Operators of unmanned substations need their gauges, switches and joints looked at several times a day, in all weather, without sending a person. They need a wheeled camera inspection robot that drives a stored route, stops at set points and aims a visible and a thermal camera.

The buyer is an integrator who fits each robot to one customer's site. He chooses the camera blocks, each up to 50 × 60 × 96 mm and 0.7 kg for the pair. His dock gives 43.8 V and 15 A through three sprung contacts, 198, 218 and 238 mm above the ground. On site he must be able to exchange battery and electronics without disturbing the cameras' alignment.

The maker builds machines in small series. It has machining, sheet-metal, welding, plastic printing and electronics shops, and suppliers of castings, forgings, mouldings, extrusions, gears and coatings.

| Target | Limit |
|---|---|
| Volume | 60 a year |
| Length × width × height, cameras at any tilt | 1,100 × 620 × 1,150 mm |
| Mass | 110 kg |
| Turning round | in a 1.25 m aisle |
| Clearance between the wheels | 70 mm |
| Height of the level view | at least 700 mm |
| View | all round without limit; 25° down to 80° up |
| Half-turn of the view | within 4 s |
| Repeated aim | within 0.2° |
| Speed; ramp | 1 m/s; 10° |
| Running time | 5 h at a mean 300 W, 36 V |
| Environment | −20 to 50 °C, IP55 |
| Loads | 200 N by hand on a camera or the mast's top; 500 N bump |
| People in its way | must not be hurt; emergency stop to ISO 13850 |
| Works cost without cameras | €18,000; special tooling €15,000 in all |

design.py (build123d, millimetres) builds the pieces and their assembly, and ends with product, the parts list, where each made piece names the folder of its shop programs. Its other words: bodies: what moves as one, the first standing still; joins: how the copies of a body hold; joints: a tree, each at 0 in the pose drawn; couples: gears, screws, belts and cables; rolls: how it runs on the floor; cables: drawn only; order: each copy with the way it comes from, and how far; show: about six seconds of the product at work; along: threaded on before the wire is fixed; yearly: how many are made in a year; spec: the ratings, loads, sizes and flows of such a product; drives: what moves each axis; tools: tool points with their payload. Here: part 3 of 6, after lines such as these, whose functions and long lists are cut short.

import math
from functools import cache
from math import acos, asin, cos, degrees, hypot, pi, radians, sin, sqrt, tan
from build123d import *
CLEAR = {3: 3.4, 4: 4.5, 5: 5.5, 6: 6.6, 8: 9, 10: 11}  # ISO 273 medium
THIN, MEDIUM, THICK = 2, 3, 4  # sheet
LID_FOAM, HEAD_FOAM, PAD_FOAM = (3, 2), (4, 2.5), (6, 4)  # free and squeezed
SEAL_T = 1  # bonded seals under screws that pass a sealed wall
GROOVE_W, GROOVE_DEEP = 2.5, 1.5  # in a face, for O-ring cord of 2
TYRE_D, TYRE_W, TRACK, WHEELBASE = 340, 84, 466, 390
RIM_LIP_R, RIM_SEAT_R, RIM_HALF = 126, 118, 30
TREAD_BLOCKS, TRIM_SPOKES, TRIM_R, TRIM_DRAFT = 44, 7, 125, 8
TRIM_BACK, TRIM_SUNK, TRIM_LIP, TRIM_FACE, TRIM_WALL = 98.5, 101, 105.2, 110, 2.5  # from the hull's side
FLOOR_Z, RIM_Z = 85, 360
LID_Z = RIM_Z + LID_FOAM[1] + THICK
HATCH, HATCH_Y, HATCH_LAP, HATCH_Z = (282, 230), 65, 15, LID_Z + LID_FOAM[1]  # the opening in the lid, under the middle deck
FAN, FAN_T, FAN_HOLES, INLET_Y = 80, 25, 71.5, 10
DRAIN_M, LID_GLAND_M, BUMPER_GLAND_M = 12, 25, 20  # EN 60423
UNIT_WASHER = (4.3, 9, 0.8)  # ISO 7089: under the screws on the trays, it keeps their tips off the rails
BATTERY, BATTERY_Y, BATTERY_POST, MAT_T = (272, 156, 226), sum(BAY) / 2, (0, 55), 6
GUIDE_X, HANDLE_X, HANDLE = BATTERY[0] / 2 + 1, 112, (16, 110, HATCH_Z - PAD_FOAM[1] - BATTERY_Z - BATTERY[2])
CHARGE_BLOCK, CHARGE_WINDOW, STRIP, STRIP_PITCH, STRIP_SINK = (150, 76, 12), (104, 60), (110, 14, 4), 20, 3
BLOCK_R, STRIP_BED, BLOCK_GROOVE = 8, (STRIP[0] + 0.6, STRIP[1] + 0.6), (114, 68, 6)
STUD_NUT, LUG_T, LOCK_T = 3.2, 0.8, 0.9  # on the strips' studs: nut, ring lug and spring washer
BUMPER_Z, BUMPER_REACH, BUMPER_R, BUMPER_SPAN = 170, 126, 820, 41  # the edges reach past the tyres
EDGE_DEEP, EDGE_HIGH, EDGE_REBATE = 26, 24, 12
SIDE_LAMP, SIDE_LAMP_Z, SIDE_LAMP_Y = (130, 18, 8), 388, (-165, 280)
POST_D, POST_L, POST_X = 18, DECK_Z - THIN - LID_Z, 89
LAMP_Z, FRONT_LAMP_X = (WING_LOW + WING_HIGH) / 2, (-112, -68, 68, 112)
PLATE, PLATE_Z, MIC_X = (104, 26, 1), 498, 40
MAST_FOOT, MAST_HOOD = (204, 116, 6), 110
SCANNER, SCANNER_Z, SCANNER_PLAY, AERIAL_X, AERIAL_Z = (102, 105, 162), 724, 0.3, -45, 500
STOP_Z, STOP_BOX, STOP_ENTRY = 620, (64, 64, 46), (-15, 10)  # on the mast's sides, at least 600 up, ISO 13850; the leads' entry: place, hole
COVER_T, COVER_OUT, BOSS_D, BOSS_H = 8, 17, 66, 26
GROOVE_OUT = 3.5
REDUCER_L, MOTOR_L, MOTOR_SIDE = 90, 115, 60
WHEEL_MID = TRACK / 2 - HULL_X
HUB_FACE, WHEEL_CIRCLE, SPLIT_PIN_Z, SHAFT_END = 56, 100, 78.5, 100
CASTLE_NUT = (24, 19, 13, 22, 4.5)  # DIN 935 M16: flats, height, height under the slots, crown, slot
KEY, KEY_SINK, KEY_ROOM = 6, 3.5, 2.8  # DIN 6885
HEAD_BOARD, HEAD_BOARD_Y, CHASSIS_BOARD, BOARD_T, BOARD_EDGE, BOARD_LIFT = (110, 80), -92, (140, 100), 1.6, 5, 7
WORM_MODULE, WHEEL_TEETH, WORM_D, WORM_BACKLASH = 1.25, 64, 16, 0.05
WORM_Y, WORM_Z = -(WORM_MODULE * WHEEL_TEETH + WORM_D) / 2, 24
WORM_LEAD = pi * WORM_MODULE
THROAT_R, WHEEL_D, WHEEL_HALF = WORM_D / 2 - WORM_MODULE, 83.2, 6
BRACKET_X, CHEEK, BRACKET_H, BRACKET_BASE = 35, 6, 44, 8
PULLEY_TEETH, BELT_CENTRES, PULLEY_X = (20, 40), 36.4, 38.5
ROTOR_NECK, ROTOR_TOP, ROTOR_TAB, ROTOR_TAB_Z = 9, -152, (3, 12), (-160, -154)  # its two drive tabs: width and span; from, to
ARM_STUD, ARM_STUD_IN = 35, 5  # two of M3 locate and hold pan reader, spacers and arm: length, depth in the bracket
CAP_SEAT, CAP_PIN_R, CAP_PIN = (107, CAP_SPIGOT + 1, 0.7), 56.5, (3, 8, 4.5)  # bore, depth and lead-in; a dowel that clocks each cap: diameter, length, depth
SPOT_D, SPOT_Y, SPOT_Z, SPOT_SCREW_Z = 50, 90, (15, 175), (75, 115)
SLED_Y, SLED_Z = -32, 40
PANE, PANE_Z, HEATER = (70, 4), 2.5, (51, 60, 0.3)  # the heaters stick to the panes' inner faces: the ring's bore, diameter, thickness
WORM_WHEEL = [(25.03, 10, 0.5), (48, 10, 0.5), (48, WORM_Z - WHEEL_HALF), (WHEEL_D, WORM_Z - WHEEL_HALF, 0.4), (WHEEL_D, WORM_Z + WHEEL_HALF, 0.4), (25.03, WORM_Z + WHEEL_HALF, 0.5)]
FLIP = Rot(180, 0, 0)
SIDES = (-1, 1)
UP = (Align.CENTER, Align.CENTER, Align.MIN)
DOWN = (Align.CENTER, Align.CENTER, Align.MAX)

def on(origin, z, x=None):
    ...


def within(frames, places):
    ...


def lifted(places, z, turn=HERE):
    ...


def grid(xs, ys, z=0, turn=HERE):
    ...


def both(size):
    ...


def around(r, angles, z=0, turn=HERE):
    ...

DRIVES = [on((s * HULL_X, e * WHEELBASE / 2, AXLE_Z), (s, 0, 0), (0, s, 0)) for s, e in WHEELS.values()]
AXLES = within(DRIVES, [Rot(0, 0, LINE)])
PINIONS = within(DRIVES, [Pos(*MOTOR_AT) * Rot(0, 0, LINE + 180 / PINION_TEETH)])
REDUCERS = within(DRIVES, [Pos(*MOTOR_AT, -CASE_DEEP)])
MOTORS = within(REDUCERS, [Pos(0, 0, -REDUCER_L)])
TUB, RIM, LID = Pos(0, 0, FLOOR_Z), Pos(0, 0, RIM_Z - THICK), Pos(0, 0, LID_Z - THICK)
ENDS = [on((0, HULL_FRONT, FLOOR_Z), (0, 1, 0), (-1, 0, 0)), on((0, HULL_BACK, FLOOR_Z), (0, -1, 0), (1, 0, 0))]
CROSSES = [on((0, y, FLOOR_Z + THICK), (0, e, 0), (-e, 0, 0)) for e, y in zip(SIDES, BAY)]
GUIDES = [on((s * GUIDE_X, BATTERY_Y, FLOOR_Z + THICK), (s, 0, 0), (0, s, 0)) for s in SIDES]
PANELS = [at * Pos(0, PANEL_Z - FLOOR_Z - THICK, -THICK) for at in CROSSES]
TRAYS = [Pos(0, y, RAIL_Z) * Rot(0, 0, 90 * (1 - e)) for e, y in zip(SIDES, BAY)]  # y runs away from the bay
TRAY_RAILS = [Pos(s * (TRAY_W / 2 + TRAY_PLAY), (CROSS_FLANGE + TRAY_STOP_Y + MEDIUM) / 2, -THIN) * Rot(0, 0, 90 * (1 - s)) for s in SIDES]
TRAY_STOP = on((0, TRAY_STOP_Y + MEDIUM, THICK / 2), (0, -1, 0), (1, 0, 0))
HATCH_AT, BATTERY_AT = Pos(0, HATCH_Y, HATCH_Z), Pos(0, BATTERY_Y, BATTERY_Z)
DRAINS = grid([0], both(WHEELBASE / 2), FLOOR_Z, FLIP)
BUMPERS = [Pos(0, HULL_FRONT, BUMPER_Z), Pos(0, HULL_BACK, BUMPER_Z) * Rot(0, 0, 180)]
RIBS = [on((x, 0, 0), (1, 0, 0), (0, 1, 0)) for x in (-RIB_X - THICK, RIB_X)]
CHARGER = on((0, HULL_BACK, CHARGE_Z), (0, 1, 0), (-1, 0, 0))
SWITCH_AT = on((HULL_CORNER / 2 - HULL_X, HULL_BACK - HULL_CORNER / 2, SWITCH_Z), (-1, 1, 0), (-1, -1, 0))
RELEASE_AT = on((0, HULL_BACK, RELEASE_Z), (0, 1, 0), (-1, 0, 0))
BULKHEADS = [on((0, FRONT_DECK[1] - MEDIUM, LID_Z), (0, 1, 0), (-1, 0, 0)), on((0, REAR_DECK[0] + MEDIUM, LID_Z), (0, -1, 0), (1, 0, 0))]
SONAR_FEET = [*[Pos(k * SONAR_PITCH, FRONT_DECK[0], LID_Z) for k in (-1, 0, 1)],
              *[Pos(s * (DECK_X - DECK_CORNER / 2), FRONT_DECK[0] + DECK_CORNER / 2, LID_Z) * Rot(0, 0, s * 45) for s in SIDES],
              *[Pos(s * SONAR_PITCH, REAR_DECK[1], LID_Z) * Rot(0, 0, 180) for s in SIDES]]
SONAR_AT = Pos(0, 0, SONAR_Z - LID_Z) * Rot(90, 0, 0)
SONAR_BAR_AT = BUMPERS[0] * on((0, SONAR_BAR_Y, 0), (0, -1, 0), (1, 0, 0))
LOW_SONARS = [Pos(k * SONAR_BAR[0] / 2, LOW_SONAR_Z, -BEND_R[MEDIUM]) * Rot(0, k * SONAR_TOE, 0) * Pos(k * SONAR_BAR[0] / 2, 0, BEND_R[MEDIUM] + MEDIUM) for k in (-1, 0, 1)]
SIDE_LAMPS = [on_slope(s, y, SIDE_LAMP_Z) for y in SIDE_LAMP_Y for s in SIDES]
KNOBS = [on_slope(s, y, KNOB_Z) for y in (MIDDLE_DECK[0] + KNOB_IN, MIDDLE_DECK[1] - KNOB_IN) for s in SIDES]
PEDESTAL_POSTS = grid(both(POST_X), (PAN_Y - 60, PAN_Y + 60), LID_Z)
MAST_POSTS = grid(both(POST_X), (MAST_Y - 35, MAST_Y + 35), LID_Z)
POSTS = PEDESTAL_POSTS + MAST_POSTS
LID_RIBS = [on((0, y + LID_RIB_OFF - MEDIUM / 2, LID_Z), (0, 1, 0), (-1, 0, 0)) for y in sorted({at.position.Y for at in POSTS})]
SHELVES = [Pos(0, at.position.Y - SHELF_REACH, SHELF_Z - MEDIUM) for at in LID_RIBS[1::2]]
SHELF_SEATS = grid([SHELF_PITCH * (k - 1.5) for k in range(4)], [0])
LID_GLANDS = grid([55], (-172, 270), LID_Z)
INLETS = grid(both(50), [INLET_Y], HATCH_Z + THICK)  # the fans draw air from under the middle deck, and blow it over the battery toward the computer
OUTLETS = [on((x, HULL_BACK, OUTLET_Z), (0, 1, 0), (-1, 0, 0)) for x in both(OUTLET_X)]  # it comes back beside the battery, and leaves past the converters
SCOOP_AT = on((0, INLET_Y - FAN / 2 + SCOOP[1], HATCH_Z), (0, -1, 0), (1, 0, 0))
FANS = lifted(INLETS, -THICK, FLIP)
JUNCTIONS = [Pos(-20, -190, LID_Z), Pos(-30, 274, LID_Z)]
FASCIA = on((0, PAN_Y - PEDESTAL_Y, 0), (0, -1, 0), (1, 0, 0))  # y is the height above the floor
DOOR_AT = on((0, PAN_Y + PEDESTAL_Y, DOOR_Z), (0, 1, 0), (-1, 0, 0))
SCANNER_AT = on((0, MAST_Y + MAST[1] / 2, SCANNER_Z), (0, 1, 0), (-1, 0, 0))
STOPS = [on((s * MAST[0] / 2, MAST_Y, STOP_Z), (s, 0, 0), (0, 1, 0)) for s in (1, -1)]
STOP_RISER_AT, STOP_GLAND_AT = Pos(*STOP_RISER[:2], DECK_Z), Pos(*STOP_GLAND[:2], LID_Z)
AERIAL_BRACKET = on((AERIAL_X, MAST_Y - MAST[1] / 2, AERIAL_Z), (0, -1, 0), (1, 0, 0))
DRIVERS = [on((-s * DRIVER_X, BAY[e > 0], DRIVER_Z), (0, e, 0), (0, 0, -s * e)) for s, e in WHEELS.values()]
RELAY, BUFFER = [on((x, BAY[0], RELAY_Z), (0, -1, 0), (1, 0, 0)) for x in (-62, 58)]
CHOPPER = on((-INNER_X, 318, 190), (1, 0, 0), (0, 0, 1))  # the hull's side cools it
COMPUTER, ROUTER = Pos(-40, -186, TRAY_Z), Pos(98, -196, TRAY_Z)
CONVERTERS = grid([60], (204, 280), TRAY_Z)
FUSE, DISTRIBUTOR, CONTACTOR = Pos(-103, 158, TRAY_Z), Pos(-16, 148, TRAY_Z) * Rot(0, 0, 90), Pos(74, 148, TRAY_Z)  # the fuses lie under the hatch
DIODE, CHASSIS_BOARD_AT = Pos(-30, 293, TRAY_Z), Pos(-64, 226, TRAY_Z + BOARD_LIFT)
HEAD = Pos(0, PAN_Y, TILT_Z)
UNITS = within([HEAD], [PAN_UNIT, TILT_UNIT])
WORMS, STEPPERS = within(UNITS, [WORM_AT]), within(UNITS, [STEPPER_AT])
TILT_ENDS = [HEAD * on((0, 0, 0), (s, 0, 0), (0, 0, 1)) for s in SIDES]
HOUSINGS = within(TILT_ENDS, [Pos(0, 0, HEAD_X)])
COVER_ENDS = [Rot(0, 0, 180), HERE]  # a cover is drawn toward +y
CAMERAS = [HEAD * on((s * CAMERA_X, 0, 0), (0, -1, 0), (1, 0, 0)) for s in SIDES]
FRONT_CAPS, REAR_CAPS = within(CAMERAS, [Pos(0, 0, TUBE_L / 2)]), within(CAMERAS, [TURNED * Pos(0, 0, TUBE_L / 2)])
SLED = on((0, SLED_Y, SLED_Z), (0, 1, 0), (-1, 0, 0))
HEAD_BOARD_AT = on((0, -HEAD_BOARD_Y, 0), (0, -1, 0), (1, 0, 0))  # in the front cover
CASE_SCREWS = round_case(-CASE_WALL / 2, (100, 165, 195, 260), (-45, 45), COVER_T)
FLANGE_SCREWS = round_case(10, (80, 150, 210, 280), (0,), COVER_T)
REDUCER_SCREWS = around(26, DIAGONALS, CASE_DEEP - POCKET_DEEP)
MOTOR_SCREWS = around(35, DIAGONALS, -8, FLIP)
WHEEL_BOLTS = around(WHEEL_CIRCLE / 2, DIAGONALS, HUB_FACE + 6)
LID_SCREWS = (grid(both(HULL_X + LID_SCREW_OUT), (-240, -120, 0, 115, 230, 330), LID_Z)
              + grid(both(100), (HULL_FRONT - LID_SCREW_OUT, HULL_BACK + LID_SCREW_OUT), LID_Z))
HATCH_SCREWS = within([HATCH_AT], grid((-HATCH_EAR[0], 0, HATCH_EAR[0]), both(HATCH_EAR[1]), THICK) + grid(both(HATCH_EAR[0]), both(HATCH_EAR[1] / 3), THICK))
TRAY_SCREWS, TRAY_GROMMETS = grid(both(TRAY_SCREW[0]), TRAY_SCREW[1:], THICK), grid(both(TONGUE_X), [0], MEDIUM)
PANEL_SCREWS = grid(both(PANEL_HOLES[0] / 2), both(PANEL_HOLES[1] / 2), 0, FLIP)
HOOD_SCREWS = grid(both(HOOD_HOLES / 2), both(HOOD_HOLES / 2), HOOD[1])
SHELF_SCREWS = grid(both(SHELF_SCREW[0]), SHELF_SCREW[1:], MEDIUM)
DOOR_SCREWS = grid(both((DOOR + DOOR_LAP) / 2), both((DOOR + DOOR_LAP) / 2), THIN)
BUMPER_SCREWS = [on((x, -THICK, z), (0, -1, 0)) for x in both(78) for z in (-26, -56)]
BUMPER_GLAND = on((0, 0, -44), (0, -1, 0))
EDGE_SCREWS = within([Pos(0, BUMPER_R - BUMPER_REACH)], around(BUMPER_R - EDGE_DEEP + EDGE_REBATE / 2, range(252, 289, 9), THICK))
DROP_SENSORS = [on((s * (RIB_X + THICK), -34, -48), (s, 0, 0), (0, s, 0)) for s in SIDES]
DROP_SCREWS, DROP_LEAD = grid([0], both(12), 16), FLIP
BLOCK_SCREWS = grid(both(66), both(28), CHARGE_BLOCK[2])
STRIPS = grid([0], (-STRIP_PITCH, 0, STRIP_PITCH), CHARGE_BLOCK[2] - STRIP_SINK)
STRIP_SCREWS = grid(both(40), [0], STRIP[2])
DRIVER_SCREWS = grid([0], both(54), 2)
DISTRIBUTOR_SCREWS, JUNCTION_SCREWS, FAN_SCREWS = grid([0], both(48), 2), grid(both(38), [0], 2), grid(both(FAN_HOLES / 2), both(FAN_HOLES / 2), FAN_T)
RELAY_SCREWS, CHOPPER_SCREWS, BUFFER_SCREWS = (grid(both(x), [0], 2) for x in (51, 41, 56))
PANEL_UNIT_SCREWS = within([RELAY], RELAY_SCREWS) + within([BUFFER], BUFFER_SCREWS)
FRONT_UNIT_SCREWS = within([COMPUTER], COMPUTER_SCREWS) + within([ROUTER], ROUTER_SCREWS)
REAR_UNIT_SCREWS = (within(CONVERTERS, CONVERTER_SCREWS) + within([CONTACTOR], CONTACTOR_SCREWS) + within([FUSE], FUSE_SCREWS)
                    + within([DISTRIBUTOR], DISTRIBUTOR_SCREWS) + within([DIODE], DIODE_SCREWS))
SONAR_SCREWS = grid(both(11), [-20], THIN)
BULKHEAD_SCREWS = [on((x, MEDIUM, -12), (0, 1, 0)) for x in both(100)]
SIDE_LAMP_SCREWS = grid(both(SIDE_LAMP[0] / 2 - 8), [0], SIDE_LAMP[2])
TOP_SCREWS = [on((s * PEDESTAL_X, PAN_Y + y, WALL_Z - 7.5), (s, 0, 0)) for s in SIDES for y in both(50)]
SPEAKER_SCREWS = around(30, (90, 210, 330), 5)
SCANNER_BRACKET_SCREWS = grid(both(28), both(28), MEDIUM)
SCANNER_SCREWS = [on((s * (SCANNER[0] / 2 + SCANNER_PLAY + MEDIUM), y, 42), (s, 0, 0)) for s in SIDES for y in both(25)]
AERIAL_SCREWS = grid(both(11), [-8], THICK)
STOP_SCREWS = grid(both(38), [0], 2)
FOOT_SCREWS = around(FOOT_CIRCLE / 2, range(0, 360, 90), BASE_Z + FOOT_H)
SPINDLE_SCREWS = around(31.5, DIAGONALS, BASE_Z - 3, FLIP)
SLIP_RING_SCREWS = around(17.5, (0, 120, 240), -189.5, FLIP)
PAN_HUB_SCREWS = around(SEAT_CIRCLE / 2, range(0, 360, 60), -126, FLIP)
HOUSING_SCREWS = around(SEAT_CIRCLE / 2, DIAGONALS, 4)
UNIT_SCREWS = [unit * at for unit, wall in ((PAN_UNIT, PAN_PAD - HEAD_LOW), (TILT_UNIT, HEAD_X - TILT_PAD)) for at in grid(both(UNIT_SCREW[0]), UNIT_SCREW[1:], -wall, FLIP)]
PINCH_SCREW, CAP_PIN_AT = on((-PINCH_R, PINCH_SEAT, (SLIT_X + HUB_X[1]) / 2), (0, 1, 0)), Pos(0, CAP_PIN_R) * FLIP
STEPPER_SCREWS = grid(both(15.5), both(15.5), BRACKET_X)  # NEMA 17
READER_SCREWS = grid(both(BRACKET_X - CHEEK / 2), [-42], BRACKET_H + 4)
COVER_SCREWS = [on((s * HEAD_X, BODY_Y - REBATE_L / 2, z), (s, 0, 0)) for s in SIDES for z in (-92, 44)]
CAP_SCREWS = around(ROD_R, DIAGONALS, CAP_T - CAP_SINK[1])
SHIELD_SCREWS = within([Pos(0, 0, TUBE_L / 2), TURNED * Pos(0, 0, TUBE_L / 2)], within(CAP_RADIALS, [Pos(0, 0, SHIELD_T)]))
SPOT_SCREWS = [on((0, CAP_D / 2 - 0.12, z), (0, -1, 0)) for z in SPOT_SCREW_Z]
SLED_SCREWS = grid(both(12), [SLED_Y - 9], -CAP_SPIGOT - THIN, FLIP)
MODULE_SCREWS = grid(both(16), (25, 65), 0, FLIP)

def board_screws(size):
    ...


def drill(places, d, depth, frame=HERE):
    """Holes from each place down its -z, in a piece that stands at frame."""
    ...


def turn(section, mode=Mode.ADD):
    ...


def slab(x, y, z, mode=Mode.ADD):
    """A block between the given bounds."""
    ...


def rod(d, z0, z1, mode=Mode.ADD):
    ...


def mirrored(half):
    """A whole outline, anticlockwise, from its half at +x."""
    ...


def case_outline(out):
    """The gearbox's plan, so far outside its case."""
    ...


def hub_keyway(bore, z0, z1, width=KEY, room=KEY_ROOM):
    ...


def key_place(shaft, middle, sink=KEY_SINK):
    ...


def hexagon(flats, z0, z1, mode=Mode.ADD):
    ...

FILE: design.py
@cache
def make_outer_ring(bore, outside, wide, lip=0):
    inside = bore + 0.32 * (outside - bore) + 0.08
    top = [(outside, wide - 1.5), (lip, wide - 1.5), (lip, wide)] if lip else [(outside, wide, 0.4)]
    with BuildPart() as ring:
        turn([(inside, 0), (outside, 0, 0.4), *top, (inside, wide)])
    return ring.part


@cache
def make_lip_seal(bore, outside, wide):
    """Its back lies on z = 0, its lip's open side above."""
    span = outside - bore
    with BuildPart() as seal:
        turn([(bore + 0.2 * span, 0), (outside, 0, 0.5), (outside, wide, 0.4), (outside - 0.28 * span, wide), (outside - 0.28 * span, 0.3 * wide), (bore + 0.36 * span, 0.3 * wide),
              (bore + 0.36 * span, 0.9 * wide), (bore + 0.2 * span, 0.9 * wide), (bore, 0.7 * wide), (bore + 0.2 * span, 0.3 * wide)])
    return seal.part


@cache
def make_o_ring(bore, cord):
    with BuildPart() as ring:
        Torus((bore + cord) / 2, cord / 2)
    return ring.part


@cache
def make_laid_o_ring(on_block):
    """As it lies in the groove of the charging block or of a gearbox cover."""
    path = (RectangleRounded(*BLOCK_GROOVE).face() if on_block else case_outline(GROOVE_OUT)).outer_wire()
    with BuildPart() as ring:
        with BuildSketch(Plane(path @ 0, z_dir=path % 0)):
            Circle(1)
        sweep(path=path)
    return ring.part


@cache
def make_circlip(groove, outside, t):
    with BuildPart() as clip:
        turn([(groove, 0), (outside, 0), (outside, t), (groove, t)])
        slab(both(0.08 * groove), (-outside, 0), (0, t), Mode.SUBTRACT)
    return clip.part

@cache
def make_key(length, high=KEY):
    with BuildPart() as key:
        with BuildSketch():
            SlotOverall(length, KEY)
        extrude(amount=high)
    return key.part


SPLIT_PIN_OPENED_D = 3.6  # diameter over both legs
SPLIT_PIN_OPENED_L = 32  # length from the eye's foot to the end of the short leg
SPLIT_PIN_OPENED_C = 7.1  # width of the eye
SPLIT_PIN_OPENED_B = 8  # height of the eye
SPLIT_PIN_OPENED_A = 4  # the long leg beyond the short one
SPLIT_PIN_OPENED_PIN = CASTLE_NUT[3]  # it goes through the nut's crown
SPLIT_PIN_OPENED_OPEN = 60  # angle by which each leg is bent


def make_split_pin_opened_pin():
    gap = 0.01 * SPLIT_PIN_OPENED_D  # half the play between the legs
    r = (SPLIT_PIN_OPENED_C - SPLIT_PIN_OPENED_D) / 2 + gap  # inside of the eye
    h = SPLIT_PIN_OPENED_B - SPLIT_PIN_OPENED_C / 2  # its centre
    r_foot = (h * h + gap * gap - r * r) / (2 * (r - gap))
    x, z = (r_foot + gap) * r / (r_foot + r), r_foot * h / (r_foot + r)
    with BuildPart() as pin:
        for side, length in ((1, SPLIT_PIN_OPENED_L + SPLIT_PIN_OPENED_A), (-1, SPLIT_PIN_OPENED_L)):
            with BuildSketch() as section:  # half-round wire, the flat inside
                Circle(SPLIT_PIN_OPENED_D / 2)
                with Locations((side * (gap - SPLIT_PIN_OPENED_D), 0)):
                    Rectangle(2 * SPLIT_PIN_OPENED_D, 2 * SPLIT_PIN_OPENED_D, mode=Mode.SUBTRACT)
            bend, turn = SPLIT_PIN_OPENED_D, math.radians(SPLIT_PIN_OPENED_OPEN)
            x_bent, z_bent = side * (gap + bend - bend * math.cos(turn)), -SPLIT_PIN_OPENED_PIN - bend * math.sin(turn)
            tail = length - SPLIT_PIN_OPENED_PIN - bend * turn
            with BuildLine(Plane.XZ) as leg:
                Line((side * gap, 0), (side * gap, -SPLIT_PIN_OPENED_PIN))
                TangentArc((side * gap, -SPLIT_PIN_OPENED_PIN), (x_bent, z_bent), tangent=(0, -1))
                Line((x_bent, z_bent), (x_bent + side * tail * math.sin(turn), z_bent - tail * math.cos(turn)))
            sweep(section.sketch, path=leg.line)
        with BuildLine(Plane.XZ) as eye_line:
            foot = TangentArc((-gap, 0), (-x, z), tangent=(0, 1))
            eye = TangentArc((-x, z), (x, z), tangent=foot % 1)
            TangentArc((x, z), (gap, 0), tangent=eye % 1)
        sweep(section.sketch, path=eye_line.line)
    return pin.part


@cache
def make_tyre():
    r = TYRE_D / 2
    with BuildPart() as tyre:
        with BuildSketch(Plane.XZ):
            for inset, mode in ((0, Mode.ADD), (9, Mode.SUBTRACT)):
                shoulder, bead = (r - 12 - 0.7 * inset, 33 - 0.7 * inset), RIM_HALF - inset
                with BuildLine():
                    Polyline((RIM_LIP_R, bead), (RIM_SEAT_R, bead), (RIM_SEAT_R, -bead), (RIM_LIP_R, -bead))
                    ThreePointArc((shoulder[0], -shoulder[1]), (r - inset, 0), shoulder)
                    for s in SIDES:
                        ThreePointArc((RIM_LIP_R, s * bead), (142, s * (TYRE_W / 2 - inset)), (shoulder[0], s * shoulder[1]))
                make_face(mode=mode)
        revolve(axis=Axis.Z)
        for z, floor in ((-20, r - 8), (-7, r - 4.5), (7, r - 4.5), (20, r - 8)):
            turn([(2 * floor, z - 1.5), (2 * r + 2, z - 1.5), (2 * r + 2, z + 1.5), (2 * floor, z + 1.5)], Mode.SUBTRACT)
        with Locations(*[Rot(0, 0, 360 * (k + 0.25 * s) / TREAD_BLOCKS) * Pos(r - 3, 0, s * 23) * Rot(0, -s * 22, 0) * Rot(s * 20, 0, 0) for k in range(TREAD_BLOCKS) for s in SIDES]):
            Box(9, 4, 32, mode=Mode.SUBTRACT)
    return tyre.part


@cache
def make_wheel_rim():
    seat, lip, disc = 2 * RIM_SEAT_R, 2 * RIM_LIP_R, HUB_FACE - WHEEL_MID
    with BuildPart() as rim:
        turn([(50, disc), (130, disc), (seat - 8, 4), (seat - 8, -RIM_HALF - 3), (seat - 4, -RIM_HALF - 7), (lip, -RIM_HALF - 7, 1.5), (lip, -RIM_HALF), (seat, -RIM_HALF),
              (seat, RIM_HALF), (lip, RIM_HALF), (lip, RIM_HALF + 7, 1.5), (seat - 11, RIM_HALF + 7), (seat - 11, 9), (128, disc + 6), (50, disc + 6)])
        drill(lifted(WHEEL_BOLTS, -WHEEL_MID), CLEAR[10], 6)
    return rim.part


SOCKET, AFT = 5, Rot(-90, 0, 0)  # how far a keyed socket stands out; one that looks toward +y
MOTOR_SOCKETS = [Pos(0, MOTOR_SIDE / 2 + SOCKET, z - MOTOR_L) * AFT for z in (52, 32, 12)]  # on top: power, encoder, brake
STEPPER_SOCKET, READER_SOCKET = Pos(0, 0, -48 - SOCKET) * FLIP, Pos(0, -50, BRACKET_H + 10 + SOCKET)
CLAMP_SCREW, LUG_END = on((11.5, 4, 11), (0, 1, 0)), on((18.3, 0, 2.2), (1, 0, 0))


def sockets(places, d=9):
    with Locations(*places):
        Cylinder(d / 2, SOCKET, align=DOWN)


def square_frame(z0, z1):
    with BuildSketch(Plane.XY.offset(z0)) as section:
        Rectangle(MOTOR_SIDE, MOTOR_SIDE)
        Circle(40, mode=Mode.INTERSECT)
    extrude(section.sketch, z1 - z0)


@cache
def make_reducer_case():
    with BuildPart() as case:
        turn([(0, -60), (60, -60), (60, 0, 1), (40, 0), (40, 3, 0.5), (0, 3)])
        square_frame(-REDUCER_L, -60)
        turn([(0, -REDUCER_L), (50, -REDUCER_L), (50, 4 - REDUCER_L), (40, 4 - REDUCER_L), (40, 20 - REDUCER_L), (26.2, 20 - REDUCER_L), (26.2, -20), (17.1, -20), (17.1, 3), (0, 3)], Mode.SUBTRACT)
        drill(REDUCER_SCREWS, 5, 27)
        drill(lifted(MOTOR_SCREWS, REDUCER_L), 5, 22)
        drill(lifted([Pos(0, 0, -REDUCER_L) * CLAMP_SCREW], 26), 9, 20)  # for the clamp screw's key
    return case.part


@cache
def make_reducer_output():
    with BuildPart() as shaft:
        turn([(0, -20), (17, -20), (17, 5), (14, 5), (14, 35, 0.5), (5, 35), (5, 21), (0, 21)])
        with BuildSketch(Plane(key_place(14, 20, 3))):
            SlotOverall(25, 5)
        extrude(amount=5)
    return shaft.part


@cache
def make_reducer_input():
    with BuildPart() as hub:
        turn([(14, 5, 0.5), (34, 5), (34, 17), (26, 17), (26, REDUCER_L - 20.5), (0, REDUCER_L - 20.5), (0, 32), (14, 32)])
        slab((0, 17), both(0.75), (5, 28), Mode.SUBTRACT)  # the slit collar that grips the motor's shaft
        drill(lifted([CLAMP_SCREW], 14), 7.5, 14)
        drill([CLAMP_SCREW], CLEAR[4], 4)
        drill([CLAMP_SCREW], 4, 22)
    return hub.part


@cache
def make_motor_stator():
    with BuildPart() as motor:
        square_frame(-MOTOR_L, 0)
        rod(50, 0, 3)
        drill(MOTOR_SCREWS, CLEAR[5], 8)
        drill(lifted(MOTOR_SCREWS, MOTOR_L - 8), 11, MOTOR_L - 8)
        turn([(0, -100), (14.1, -100), (14.1, -66), (31, -66), (31, -14), (14.1, -14), (14.1, 3), (0, 3)], Mode.SUBTRACT)
        sockets(MOTOR_SOCKETS, 14)
    return motor.part


@cache
def make_motor_rotor():
    with BuildPart() as rotor:
        turn([(0, -99.8), (14, -99.8), (14, -65), (30, -65), (30, -15), (14, -15), (14, 30, 0.5), (0, 30)])
    return rotor.part


@cache
def make_stepper():
    with BuildPart() as motor:
        Box(42.3, 42.3, 48, align=DOWN)
        chamfer(motor.edges().filter_by(Axis.Z), 4.5)
        rod(22, 0, 2)
        turn([(0, -44), (5.1, -44), (5.1, -39), (26, -39), (26, -8), (5.1, -8), (5.1, 2), (0, 2)], Mode.SUBTRACT)
        drill(lifted(STEPPER_SCREWS, -BRACKET_X), 3, 4.5)
        sockets([STEPPER_SOCKET])
    return motor.part


@cache
def make_stepper_rotor():
    with BuildPart() as rotor:
        turn([(0, -43.8), (5, -43.8), (5, -38.5), (25.6, -38.5), (25.6, -8.5), (5, -8.5), (5, 24, 0.3), (0, 24)])
        slab((2, 3), both(3), (9, 24), Mode.SUBTRACT)
    return rotor.part


PULLEY_SET = on((0, 0, 3.5), (1, 0, 0))


def pulley_r(teeth):
    return teeth / pi - 0.254  # GT2


@cache
def make_pulley(teeth, bore, hub, cheek, m):
    with BuildPart() as pulley:
        turn([(bore, 0), (hub, 0), (hub, 7), (cheek - 0.2, 7), (cheek - 0.2, 8), (2 * pulley_r(teeth), 8), (2 * pulley_r(teeth), 15), (cheek, 15), (cheek, 16), (bore, 16)])
        with BuildSketch(Plane.XY.offset(8)):
            with PolarLocations(pulley_r(teeth) - 0.15, teeth):
                Circle(0.6)
        extrude(amount=7, mode=Mode.SUBTRACT)
        drill(lifted([PULLEY_SET], hub / 2), m, hub / 2)
    return pulley.part


@cache
def make_belt():  # its teeth lie in the pulleys' grooves
    with BuildPart() as belt:
        with BuildSketch(Plane.XY.offset(-3)):
            for out, mode in ((0.8, Mode.ADD), (0, Mode.SUBTRACT)):
                small, big = (pulley_r(teeth) + out for teeth in PULLEY_TEETH)
                lean = degrees(asin((big - small) / BELT_CENTRES))
                a, b, c = (at.position for at in around(small, (90 + lean, 180, 270 - lean)))
                d, e, f = (at.position + Vector(BELT_CENTRES, 0) for at in around(big, (270 - lean, 0, 90 + lean)))
                add(Face(Wire([Edge.make_three_point_arc(a, b, c), Edge.make_line(c, d), Edge.make_three_point_arc(d, e, f), Edge.make_line(f, a)])), mode=mode)
        extrude(amount=6)
    return belt.part


RING_SET = on((0, 18.5, 37), (0, 1, 0))


def tooth_gap(z):
    """The section of one gap in the worm wheel, so far from its middle: what the worm's flanks sweep out as the wheel turns."""
    pitch, flank, advance = WORM_MODULE * WHEEL_TEETH / 2, tan(radians(20)), WORM_LEAD / (2 * pi)

    def point(y, side):  # y: from the worm's axis toward the wheel's
        r = hypot(y, z)
        along = side * (WORM_LEAD / 4 + WORM_BACKLASH / 2 - (r - WORM_D / 2) * flank) + advance * math.atan2(z, y)
        contact = (y - WORM_D / 2) / (side * flank * y / r + advance * z / r ** 2)
        return Vector(-WORM_Y - y, contact, WORM_Z + z).rotate(Axis.Z, 180 / WHEEL_TEETH + degrees((along - contact) / pitch))

    tip, root = THROAT_R - 0.4, sqrt((WORM_D / 2 + 1.5 * WORM_MODULE) ** 2 - z ** 2)
    flanks = [Edge.make_three_point_arc(*[point(y, side) for y in (tip, (tip + root) / 2, root)[::side]]) for side in SIDES]
    return Face(Wire([flanks[0], Edge.make_line(flanks[0] @ 1, flanks[1] @ 0), flanks[1], Edge.make_line(flanks[1] @ 1, flanks[0] @ 0)]))


@cache
def make_worm_wheel():  # throated, so that it bears on the worm along a line
    with BuildPart() as gap:
        loft([tooth_gap(k * (WHEEL_HALF + 0.3) / 3) for k in range(-3, 4)])
    with BuildPart() as wheel:
        turn(WORM_WHEEL)
        with Locations((0, 0, WORM_Z)):
            Torus(-WORM_Y, THROAT_R, mode=Mode.SUBTRACT)
        with PolarLocations(0, WHEEL_TEETH):
            add(gap.part, mode=Mode.SUBTRACT)
        hub_keyway(25, 0, 40)
    return wheel.part


@cache
def make_encoder_ring():
    with BuildPart() as ring:
        turn([(25.02, 30, 0.4), (39, 30), (39, BRACKET_H), (64, BRACKET_H), (64, BRACKET_H + 10), (25.02, BRACKET_H + 10, 0.4)])
        drill(lifted([RING_SET], 2), 4, 10)
    return ring.part


@cache
def make_encoder_reader():
    with BuildPart() as reader:
        slab(both(17), (-58, -32.5), (BRACKET_H, BRACKET_H + 10))
        slab(both(BRACKET_X + 1), (-48, -36), (BRACKET_H, BRACKET_H + 4))
        drill(READER_SCREWS, CLEAR[3], 4)
        sockets([READER_SOCKET], 7)
    return reader.part


@cache
def make_slip_ring():
    with BuildPart() as capsule:
        turn([(0, -189.5), (44, -189.5), (44, -187), (22, -187), (22, -161), (9.1, -161), (9.1, -164), (14.2, -164), (14.2, -180), (0, -180)])
        drill(SLIP_RING_SCREWS, CLEAR[3], 2.5)
    return capsule.part


@cache
def make_slip_ring_rotor():
    with BuildPart() as rotor:
        turn([(0, -179.9), (14, -179.9), (14, -164.1), (ROTOR_NECK, -164.1), (ROTOR_NECK, ROTOR_TOP), (0, ROTOR_TOP)])
        slab(both(ROTOR_TAB[0] / 2), both(ROTOR_TAB[1] / 2), ROTOR_TAB_Z)
    return rotor.part


MODULE_FEET = within([SLED], lifted(MODULE_SCREWS, -THIN))


@cache
def make_camera_module(lens, back):
    with BuildPart() as module:
        slab(both(25), both(-SLED_Y - THIN), (back, 112))
        turn([(0, 112), (lens, 112), (lens, 139, 1), (lens - 8, 139), (lens - 14, 135), (0, 136)])
        slab(both(10), (-4, 6), (back - 5, back))  # its socket
        drill(MODULE_FEET, 3, 6)
    return module.part


SPOT_FEET = [on((0, SPOT_Y - SPOT_D / 2, z), (0, -1, 0)) for z in SPOT_SCREW_Z]


@cache
def make_spot_lamp():
    back, front = SPOT_Z
    with BuildPart() as lamp:
        with Locations((0, SPOT_Y, 0)):
            add(make_turned(((0, back - 10), (12, back - 10, 1), (12, back), (SPOT_D, back, 5), (SPOT_D, front - 8), (0, front - 8))))
        drill(SPOT_FEET, 4, 10)
    return lamp.part


@cache
def make_spot_face():
    with BuildPart() as face:
        turn([(0, -8), (SPOT_D, -8), (SPOT_D, 0, 1), (SPOT_D - 6, 0), (SPOT_D - 6, -3), (0, -3)])
        with Locations(*around(11, (90, 210, 330), -3)):
            Cone(3, 8, 4, align=DOWN, mode=Mode.SUBTRACT)
    return face.part


@cache
def make_turned(section):
    with BuildPart() as piece:
        turn(list(section))
    return piece.part


FRONT_LAMP = ((0, -22), (16, -22), (16, 0), (28, 0), (28, 4, 1.5), (17, 4), (17, 1), (0, 1))
LAMP_LENS = ((0, 1), (17, 1), (17, 4), (11, 6), (0, 6.5))
MICROPHONE = ((0, -18), (12, -18), (12, 0), (19, 0), (19, 4, 1.2), (9, 4), (9, 3), (0, 3))
SONAR = ((0, -18), (18, -18), (18, 0), (25, 0), (25, 4, 1), (20, 4), (20, 11, 1), (15, 11), (15, 10), (0, 10))
STOP_BODY = ((0, -13), (22, -13), (22, 0), (29.5, 0), (29.5, 11, 1), (10, 11), (10, 6), (14, 6), (14, 2), (0, 2))
STOP_CONTACTS = (21, 38, 34)
SWITCH_BODY = ((0, -44), (42, -44, 2), (42, -THICK, 1), (22, -THICK), (22, 11, 1), (10, 11), (10, 6), (14, 6), (14, 2), (0, 2))
STEM = ((0, 2), (14, 2), (14, 6), (10, 6), (10, 11))
MUSHROOM = (*STEM, (18, 11), (18, 18), (40, 18, 1), (40, 27), (32, 34), (16, 37), (0, 37.5))
SWITCH_KNOB = (*STEM, (20, 11), (19, 30, 2), (0, 30))
GNSS_AERIAL = ((16, 0), (74, 0, 1), (74, 7), (56, 15), (40, 32), (24, 39), (0, 41), (0, 13), (16, 13))
ROD_AERIAL = ((0, -14), (16, -14), (16, 0), (24, 0), (24, 28, 2), (18, 28), (18, 290, 3), (0, 290))
INSERT = ((3, -6), (4, -6), (4, 0), (3, 0))
THREADED_ROD = ((0, -ARM_STUD), (3, -ARM_STUD, 0.3), (3, 0, 0.3), (0, 0))
BREATHER = ((0, -7), (12, -7), (12, 0), (17, 0), (17, 7, 2), (0, 7))
THUMB_SCREW = ((0, -10), (5, -10, 0.5), (5, 0), (10, 0), (10, 7.5), (20, 7.5, 0.4), (20, 11.5, 0.4), (0, 11.5))  # DIN 464 M5
M12_SOCKET = ((0, -13), (14, -13, 0.5), (14, -3), (20, -3), (20, 0), (16, 0), (16, 10, 0.5), (12, 10), (12, 1), (0, 1))  # IEC 61076-2
M12_PLUG = ((0, 1), (12, 1, 0.5), (12, 11), (15, 11, 0.5), (15, 24, 0.5), (14, 24), (14, 42), (10, 52), (0, 52))
N_THREAD = (15.875, 25.4 / 24)  # 5/8-24 UNEF, IEC 61169-16
N_SOCKET = ((0, -13), (7, -13, 0.5), (7, -3), (20, -3), (20, 0), (N_THREAD[0], 0), (N_THREAD[0], 18, 0.5), (0, 18))
N_PLUG = ((N_THREAD[0], 11), (20, 11, 0.5), (20, 29, 1), (12, 29), (12, 36), (6, 44), (0, 44), (0, 18), (N_THREAD[0], 18))


@cache
def make_contact_block():
    with BuildPart() as block:
        with Locations((0, 0, STOP_BODY[0][1])):
            Box(*STOP_CONTACTS, align=DOWN)
    return block.part


@cache
def make_knob():
    with BuildPart() as knob:
        turn([(0, -8), (5, -8, 0.5), (5, 0), (16, 0), (16, 4), (26, 4, 1), (26, 14, 2), (0, 14)])
        with Locations((0, 0, 4)), PolarLocations(14.5, 8):
            Cylinder(3, 10, align=UP, mode=Mode.SUBTRACT)
    return knob.part


@cache
def make_gland(m, bore):  # its sealing insert is left out
    with BuildPart() as gland:
        turn([(0, -7), (m, -7), (m, 0), (m + 3, 0), (m + 3, m + 4, 2.5), (0, m + 4)])
        hexagon(m + 4, 0, 4)
        rod(bore, -7, m + 4, Mode.SUBTRACT)
    return gland.part


@cache
def make_drain_plug():  # its valve is drawn shut
    with BuildPart() as drain:
        rod(DRAIN_M, -THICK, 0)
        hexagon(DRAIN_M + 5, 0, 5)
        rod(DRAIN_M / 2, -THICK, 1, Mode.SUBTRACT)
        rod(DRAIN_M, 2, 5, Mode.SUBTRACT)
    return drain.part


@cache
def make_grommet(hole, bore, t):
    with BuildPart() as grommet:
        turn([(bore, -t - 2), (hole + 2, -t - 2, 1), (hole + 2, -t), (hole, -t), (hole, 0), (hole + 4, 0), (hole + 4, 2, 1), (bore, 2)])
    return grommet.part


@cache
def make_safety_edge():
    inner = BUMPER_R - EDGE_DEEP
    with BuildPart() as edge:
        with BuildSketch(Plane.XZ.rotated((0, 0, 270 - BUMPER_SPAN / 2))) as section:
            Polygon((inner, THICK - EDGE_HIGH), (BUMPER_R, THICK - EDGE_HIGH), (BUMPER_R, THICK), (inner + EDGE_REBATE, THICK), (inner + EDGE_REBATE, 0), (inner, 0), align=None)
            fillet(section.vertices().group_by(Axis.X)[-1], 10)
        revolve(axis=Axis.Z, revolution_arc=BUMPER_SPAN)
        drill(within([Pos(0, BUMPER_REACH - BUMPER_R)], EDGE_SCREWS), 4, 14)
    return edge.part


@cache
def make_drop_sensor():
    with BuildPart() as sensor:
        Box(30, 48, 16, align=UP)
        fillet(sensor.edges().filter_by(Axis.Z), 3)
        drill(DROP_SCREWS, CLEAR[3], 16)
        drill([on((x, -24, 8), (0, -1, 0)) for x in both(7)], 9, 1)  # its two lenses look down
    return sensor.part


@cache
def make_side_lamp():
    with BuildPart() as lamp:
        with BuildSketch():
            SlotOverall(*SIDE_LAMP[:2])
        extrude(amount=SIDE_LAMP[2])
        chamfer(lamp.faces().sort_by(Axis.Z)[-1].edges(), 2)
        drill(SIDE_LAMP_SCREWS, CLEAR[3], SIDE_LAMP[2])
    return lamp.part


@cache
def make_speaker():
    with BuildPart() as speaker:
        turn([(46, 0), (70, 0), (70, -6), (56, -6), (38, -18), (38, -30), (0, -30), (0, -9), (14, -9)])
        drill(SPEAKER_SCREWS, 3, 11)
    return speaker.part


@cache
def make_scanner():
    x, (_, deep, high) = SCANNER[0] / 2, SCANNER
    with BuildPart() as scanner:
        for y0, y1 in ((-45, 45), (high - 59, high - 45)):
            with BuildSketch(Plane.XZ.offset(-y0)) as plan:
                Polygon(*mirrored([(x, 10), (x, 10 + deep)]), align=None)
                fillet(plan.vertices().group_by(Axis.Y)[-1], x - 6)
            extrude(amount=y0 - y1)
        slab(both(x - 14), (45, high - 59), (10, 24))
        drill(SCANNER_SCREWS, 5, 14)
    return scanner.part


SCANNER_EYE = on((0, 45, 68), (0, 1, 0))
SCANNER_WINDOW = ((0, 0), (68, 0), (86, SCANNER[2] - 104), (0, SCANNER[2] - 104))


@cache
def make_battery():
    with BuildPart() as battery:
        Box(*BATTERY, align=UP)
        fillet(battery.edges().filter_by(Axis.Z), 8)
        with Locations((*BATTERY_POST, BATTERY[2])):
            Box(46, 30, 14, align=UP)  # its keyed socket
        wide, long, high = HANDLE
        with BuildSketch(*[Plane.YZ.offset(x - wide / 2) for x in both(HANDLE_X)]):
            with Locations((0, BATTERY[2])):
                RectangleRounded(long, 2 * high, 12)
                RectangleRounded(long - 16, 2 * high - 18, 6, mode=Mode.SUBTRACT)
        extrude(amount=wide)
    return battery.part


@cache
def make_ring_lug():
    with BuildPart() as lug:
        with BuildSketch():
            Circle(4.25)
            Rectangle(9, 4, align=(Align.MIN, Align.CENTER))
            Circle(2.15, mode=Mode.SUBTRACT)
        extrude(amount=LUG_T)
        with Locations(LUG_END):
            Cylinder(2.2, 10.5, align=DOWN)
    return lug.part


def cased_unit(size, screws, ports, fins=0):
    """A unit on a foot of 2 mm, with ears for its screws."""
    x, y = (max(side / 2, max(abs(tuple(at.position)[k]) for at in screws) + 5) for k, side in enumerate(size[:2]))
    with BuildPart() as unit:
        slab(both(x), both(y), (0, 2))
        Box(*size, align=UP)
        if fins:
            with Locations((0, 0, size[2])), GridLocations(size[0] / fins, 0, fins - 1, 1):
                Box(size[0] / fins - 3, size[1], 6, align=DOWN, mode=Mode.SUBTRACT)
        drill(screws, CLEAR[4], 2)
        sockets(ports)
    return unit.part


DRIVER_SIZE, COMPUTER_SIZE, ROUTER_SIZE, CONVERTER_SIZE = (76, 98, 34), (166, 120, 46), (70, 80, 22), (74, 54, 30)
CONTACTOR_SIZE, FUSE_SIZE, DISTRIBUTOR_SIZE, JUNCTION_SIZE, DIODE_SIZE = (48, 44, 24), (42, 26, 20), (46, 84, 16), (66, 44, 16), (36, 26, 10)
RELAY_SIZE, CHOPPER_SIZE, BUFFER_SIZE = (90, 46, 24), (70, 44, 24), (100, 54, 40)


def on_top(size, xs, ys):
    return grid(xs, ys, size[2] + SOCKET)


DRIVER_PORTS = (on_top(DRIVER_SIZE, [0], (22, 40)) + on_top(DRIVER_SIZE, (-22, 0, 22), [-36])  # motor, encoder, CAN in, supply, CAN out
                + on_top(DRIVER_SIZE, both(22), [-14]))  # safe torque off: in, out
COMPUTER_PORTS = grid(range(-48, 49, 24), [COMPUTER_SIZE[1] / 2 + SOCKET], 22, AFT)  # microphones, speaker, supply with CAN, Ethernet
ROUTER_PORTS = on_top(ROUTER_SIZE, both(18), (-30, -10, 10, 30))  # rod aerial, dome radio, supply, computer; GNSS, scanner, zoom camera, thermal camera
CONVERTER_PORTS = grid([CONVERTER_SIZE[0] / 2 + SOCKET], both(16), 16, Rot(0, 90, 0))  # in, out
CONTACTOR_PORTS = on_top(CONTACTOR_SIZE, (-15, 0, 15), [-8]) + on_top(CONTACTOR_SIZE, [0], [12])  # in, coil, out, mirror contact
FUSE_PORTS, DIODE_PORTS = on_top(FUSE_SIZE, (-14, 0, 14), [0]), on_top(DIODE_SIZE, both(10), [0])  # the fuse's load stud takes two leads
RELAY_PORTS, CHOPPER_PORTS, BUFFER_PORTS = on_top(RELAY_SIZE, (-33, -11, 11, 33), both(12)), on_top(CHOPPER_SIZE, [0], [0]), on_top(BUFFER_SIZE, [0], [0])
DISTRIBUTOR_PORTS = on_top(DISTRIBUTOR_SIZE, (-15, 0, 15), (-33, -11, 11, 33))
JUNCTION_PORTS = on_top(JUNCTION_SIZE, (-24, -8, 8, 24), (-14, 0, 14))
STOP_PORT = Pos(STOP_ENTRY[0], 0, -SOCKET) * FLIP


@cache
def make_stop_station():  # its leads go straight into the mast
    with BuildPart() as station:
        add(cased_unit(STOP_BOX, STOP_SCREWS, [STOP_PORT]))
        with Locations((0, 0, STOP_BOX[2])):
            add(make_turned(((0, 0), *STOP_BODY[3:])))
    return station.part


@cache
def make_fan():
    with BuildPart() as fan:
        with BuildSketch():
            RectangleRounded(FAN, FAN, 4)
            Circle(38, mode=Mode.SUBTRACT)
            Circle(17)
        extrude(amount=FAN_T)
        with Locations(*[Rot(0, 0, k * 360 / 7) * Pos(27.5, 0, 13) * Rot(40, 0, 0) for k in range(7)]):
            Box(22, 22, 1.2)
        drill(FAN_SCREWS, CLEAR[4], FAN_T)
    return fan.part


# Where each copy stands

def of_head(places):
    return within([HEAD], places)


FRONT_COVER, REAR_COVER = of_head(COVER_ENDS)
FASCIA_LAMPS = within([FASCIA], grid(FRONT_LAMP_X, [LAMP_Z]))
MICROPHONES = within([FASCIA], grid(both(MIC_X), [PLATE_Z], PLATE[2]))
SPEAKER_AT = FASCIA * Pos(0, LAMP_Z)
SONARS = within(SONAR_FEET, [SONAR_AT]) + within([SONAR_BAR_AT], LOW_SONARS)
SEATS = within(SHELVES, SHELF_SEATS)  # lamps and sound, the head's supply, its two links; the scanner, three aerials
WORM_BEARINGS = within(WORMS, [FLIP * Pos(0, 0, 29.5), Pos(0, 0, 29.5)])
PAN_BEARINGS = of_head([Pos(0, 0, -163), Pos(0, 0, -123)])
TILT_BEARINGS = lifted(HOUSINGS, -18.9)
PULLEYS = [lifted(frames, PULLEY_X) for frames in (STEPPERS, WORMS)]
BOARD_HOLES = [within([FRONT_COVER * HEAD_BOARD_AT], board_screws(HEAD_BOARD)), within([CHASSIS_BOARD_AT], board_screws(CHASSIS_BOARD))]
STRIP_BOLTS = within(within([CHARGER], STRIPS), STRIP_SCREWS)
STRIP_SEALS = lifted(STRIP_BOLTS, STRIP_SINK - STRIP[2] - CHARGE_BLOCK[2], FLIP)
LUGS = lifted(STRIP_SEALS[::2], SEAL_T + STUD_NUT)
HEATERS = lifted(FRONT_CAPS, PANE_Z - HEATER[2])
VENTS, CAP_PINS = INLETS + OUTLETS, within(FRONT_CAPS + REAR_CAPS, [CAP_PIN_AT * Pos(0, 0, -CAP_PIN[2])])

SCREWS = {  # standard, thread, length, places
    "Case screw": ("ISO4762", 4, 16, lifted(within(DRIVES, CASE_SCREWS), SEAL_T)),
    "Drive screw": ("ISO4762", 6, 16, within(DRIVES, FLANGE_SCREWS)),
    "Reducer screw": ("ISO4762", 5, 25, within(REDUCERS, REDUCER_SCREWS)),
    "Motor screw": ("ISO4762", 5, 20, within(MOTORS, MOTOR_SCREWS)),
    "Collar screw": ("ISO4762", 4, 12, within(MOTORS, [CLAMP_SCREW])),
    "Pinion screw": ("ISO7380", 5, 20, lifted(PINIONS, -1.5)),
    "Wheel bolt": ("ISO4017", 10, 20, within(AXLES, WHEEL_BOLTS)),
    "Trim screw": ("ISO7380", 5, 20, lifted(AXLES, TRIM_FACE)),
    "Lid screw": ("ISO4762", 5, 12, LID_SCREWS),
    "Hatch screw": ("ISO4762", 5, 12, HATCH_SCREWS),
    "Panel screw": ("ISO10642", 4, 10, within(PANELS, PANEL_SCREWS)),
    "Hood screw": ("ISO4762", 4, 40, within(OUTLETS, HOOD_SCREWS)),
    "Socket bracket screw": ("ISO7380", 4, 8, within(LID_RIBS[1::2], SHELF_SCREWS)),
    "Door screw": ("ISO7380", 4, 6, within([DOOR_AT], DOOR_SCREWS)),
    "Bumper screw": ("ISO4762", 6, 12, within(BUMPERS, BUMPER_SCREWS)),
    "Edge screw": ("ISO7380", 4, 12, within(BUMPERS, EDGE_SCREWS)),
    "Drop sensor screw": ("ISO4762", 3, 20, within(within(BUMPERS, DROP_SENSORS), DROP_SCREWS)),
    "Block screw": ("ISO7380", 4, 16, within([CHARGER], BLOCK_SCREWS)),
    "Strip screw": ("ISO10642", 4, 25, STRIP_BOLTS),
    "Driver screw": ("ISO7380", 4, 6, within(DRIVERS, DRIVER_SCREWS)),
    "Panel unit screw": ("ISO7380", 4, 6, PANEL_UNIT_SCREWS),
    "Chopper screw": ("ISO7380", 4, 6, within([CHOPPER], CHOPPER_SCREWS)),
    "Front unit screw": ("ISO7380", 4, 6, lifted(FRONT_UNIT_SCREWS, UNIT_WASHER[2])),
    "Rear unit screw": ("ISO7380", 4, 6, lifted(REAR_UNIT_SCREWS, UNIT_WASHER[2])),
    "Chassis board screw": ("ISO4762", 3, 12, BOARD_HOLES[1]),
    "Fan screw": ("ISO4762", 4, 30, within(FANS, FAN_SCREWS)),
    "Deck fitting screw": ("ISO7380", 4, 6, within(SONAR_FEET, SONAR_SCREWS) + within(JUNCTIONS, JUNCTION_SCREWS)),
    "Bulkhead screw": ("ISO7380", 4, 8, within(BULKHEADS, BULKHEAD_SCREWS)),
    "Post screw": ("ISO4762", 6, 16, lifted(POSTS, -THICK - SEAL_T, FLIP)),
    "Pedestal screw": ("ISO4762", 6, 16, lifted(PEDESTAL_POSTS, POST_L + THIN + MEDIUM)),
    "Mast screw": ("ISO4762", 6, 20, lifted(MAST_POSTS, POST_L + THIN + MAST_FOOT[2])),
    "Side lamp screw": ("ISO7380", 3, 12, within(SIDE_LAMPS, SIDE_LAMP_SCREWS)),
    "Top plate screw": ("ISO7380", 5, 12, TOP_SCREWS),
    "Speaker screw": ("ISO10642", 3, 12, within([SPEAKER_AT], SPEAKER_SCREWS)),
    "Scanner bracket screw": ("ISO7380", 4, 8, within([SCANNER_AT], SCANNER_BRACKET_SCREWS)),
    "Scanner screw": ("ISO7380", 5, 12, within([SCANNER_AT], SCANNER_SCREWS)),
    "Aerial screw": ("ISO7380", 4, 8, within([AERIAL_BRACKET], AERIAL_SCREWS)),
    "Stop screw": ("ISO7380", 4, 6, within(STOPS, STOP_SCREWS)),

    "Foot screw": ("ISO4762", 6, 25, of_head(FOOT_SCREWS)),
    "Spindle screw": ("ISO4762", 5, 20, of_head(SPINDLE_SCREWS)),
    "Slip ring screw": ("ISO4762", 3, 8, of_head(SLIP_RING_SCREWS)),
    "Pan hub screw": ("ISO10642", 4, 16, of_head(PAN_HUB_SCREWS)),
    "Housing screw": ("ISO10642", 4, 12, within(HOUSINGS, HOUSING_SCREWS)),
    "Worm unit screw": ("ISO4017", 5, 20, lifted(of_head(UNIT_SCREWS), SEAL_T)),
    "Stepper screw": ("ISO4762", 3, 10, lifted(within(STEPPERS, STEPPER_SCREWS), 0.5)),
    "Reader screw": ("ISO4762", 3, 8, within(UNITS[1:], READER_SCREWS)),
    "Motor pulley screw": ("ISO4026", 3, 5, within(PULLEYS[0], [PULLEY_SET * Pos(0, 0, 7)])),
    "Worm pulley screw": ("ISO4026", 4, 5, within(PULLEYS[1], [PULLEY_SET * Pos(0, 0, 8.5)])),
    "Ring screw": ("ISO4026", 4, 6, within(UNITS, [RING_SET])),
    "Cover screw": ("ISO7380", 4, 8, within([FRONT_COVER, REAR_COVER], COVER_SCREWS)),
    "Head board screw": ("ISO4762", 3, 6, BOARD_HOLES[0]),
    "Pinch screw": ("ISO4762", 6, 20, within(TILT_ENDS, [PINCH_SCREW])),
    "Front cap screw": ("ISO4762", 4, 25, lifted(within(FRONT_CAPS, CAP_SCREWS), SEAL_T)),
    "Rear cap screw": ("ISO4762", 4, 25, lifted(within(REAR_CAPS, CAP_SCREWS), SEAL_T)),
    "Shield screw": ("ISO7380", 4, 8, within(CAMERAS, SHIELD_SCREWS)),
    "Lamp screw": ("ISO7380", 4, 12, within(CAMERAS[:1], SPOT_SCREWS)),
    "Sled screw": ("ISO4762", 3, 8, within(FRONT_CAPS, SLED_SCREWS)),
    "Module screw": ("ISO4762", 3, 6, within(within(CAMERAS, [SLED]), MODULE_SCREWS)),
}

PLACES = {name: row[3] for name, row in SCREWS.items()} | {
    "Hull tub": [TUB], "Hull front": ENDS[:1], "Hull back": ENDS[1:], "Hull rim": [RIM], "Cross member": CROSSES, "Lid gasket": [Pos(0, 0, RIM_Z)], "Lid": [LID],
    "Hatch": [HATCH_AT], "Hatch gasket": [HATCH_AT * Pos(0, 0, -LID_FOAM[0])], "Hatch spacer": lifted(HATCH_SCREWS, LID_Z - HATCH_Z - THICK), "Filter mat": VENTS,
    "Drive clinch nut": lifted(within(DRIVES, FLANGE_SCREWS), -COVER_T - THICK, FLIP), "Bumper clinch nut": lifted(within(BUMPERS, BUMPER_SCREWS), -2 * THICK, FLIP),
    "Lid clinch nut": lifted(LID_SCREWS, RIM_Z - THICK - LID_Z, FLIP), "Gasket spacer": lifted(LID_SCREWS, RIM_Z - LID_Z), "Hatch clinch nut": lifted(HATCH_SCREWS, LID_Z - HATCH_Z - 2 * THICK, FLIP),
    "Knob clinch nut": lifted(KNOBS, -THIN - MEDIUM, FLIP), "Deck clinch nut": lifted(within(SIDE_LAMPS, SIDE_LAMP_SCREWS), -SIDE_LAMP[2] - THIN, FLIP),
    "Case screw seal": within(DRIVES, CASE_SCREWS), "Post screw seal": lifted(POSTS, -THICK, FLIP),
    "Front cap seal": within(FRONT_CAPS, CAP_SCREWS), "Rear cap seal": within(REAR_CAPS, CAP_SCREWS), "Stepper washer": within(STEPPERS, STEPPER_SCREWS),
    "Front tray": TRAYS[:1], "Rear tray": TRAYS[1:], "Tray rail": within(TRAYS, TRAY_RAILS), "Tray stop": within(TRAYS, [TRAY_STOP]), "Tray screw": within(TRAYS, TRAY_SCREWS),
    "Tray grommet": within(TRAYS, within([TRAY_STOP], TRAY_GROMMETS)), "Tray clinch nut": lifted(within(TRAYS, TRAY_SCREWS), -THICK - MEDIUM, FLIP),
    "Front unit washer": FRONT_UNIT_SCREWS, "Rear unit washer": REAR_UNIT_SCREWS,
    "Driver panel": PANELS, "Panel clinch nut": lifted(within(PANELS, PANEL_SCREWS), -THICK - MEDIUM, FLIP), "Worm unit seal": of_head(UNIT_SCREWS),
    "Vent hood": OUTLETS, "Air scoop": [SCOOP_AT], "Drain plug": DRAINS, "Lid rib": LID_RIBS, "Sonar bar": [SONAR_BAR_AT], "Pedestal door": [DOOR_AT],
    "Socket bracket": SHELVES, "Pedestal socket": SEATS[:1], "Head socket": SEATS[1:2], "Network socket": SEATS[2:5], "Coax socket": SEATS[5:], "Socket nut": lifted(SEATS[:5], MEDIUM),
    "Pedestal plug": SEATS[:1], "Head plug": SEATS[1:2], "Network plug": SEATS[2:5], "Coax plug": SEATS[5:], "Coax nut": lifted(SEATS[5:], MEDIUM),
    "Battery": [BATTERY_AT], "Battery guide": GUIDES, "Battery mat": lifted([BATTERY_AT], -MAT_T), "Battery pad": grid(both(HANDLE_X), [BATTERY_Y], HATCH_Z - PAD_FOAM[0]),
    "Charging block": [CHARGER], "Charging strip": within([CHARGER], STRIPS), "Strip seal": STRIP_SEALS, "Strip nut": lifted(STRIP_SEALS, SEAL_T), "Block O-ring": lifted([CHARGER], GROOVE_DEEP / 2),
    "Ring lug": LUGS, "Lug washer": lifted(LUGS, LUG_T), "Lug nut": lifted(LUGS, LUG_T + LOCK_T),
    "Emergency stop": STOPS, "Emergency stop head": lifted(STOPS, STOP_BOX[2]), "Stop gland": [STOP_GLAND_AT], "Main switch": [SWITCH_AT], "Main switch knob": [SWITCH_AT],
    "Release switch": [RELEASE_AT], "Release switch knob": [RELEASE_AT], "Release switch contacts": [RELEASE_AT], "Safety relay": [RELAY], "Brake chopper": [CHOPPER], "Buffer battery": [BUFFER],
    "Switch nut": [*lifted([RELEASE_AT], -THICK, FLIP), SWITCH_AT],
    "Wheel driver": DRIVERS, "Computer": [COMPUTER], "Radio router": [ROUTER], "Converter 24 V": CONVERTERS[:1], "Converter 12 V": CONVERTERS[1:], "Contactor": [CONTACTOR], "Main fuse": [FUSE],
    "Power distributor": [DISTRIBUTOR], "Charge diode": [DIODE], "Vent collar": VENTS,
    "Chassis board": [CHASSIS_BOARD_AT], "Board spacer": lifted(BOARD_HOLES[1], -BOARD_T - BOARD_LIFT), "Fan": FANS, "Lid gland": LID_GLANDS, "Junction box": JUNCTIONS,
    "Bumper plate": BUMPERS, "Bumper rib": within(BUMPERS, RIBS), "Safety edge": within(BUMPERS, [Pos(0, BUMPER_R - BUMPER_REACH)]), "Drop sensor": within(BUMPERS, DROP_SENSORS),
    "Bumper gland": within(BUMPERS, [BUMPER_GLAND]),
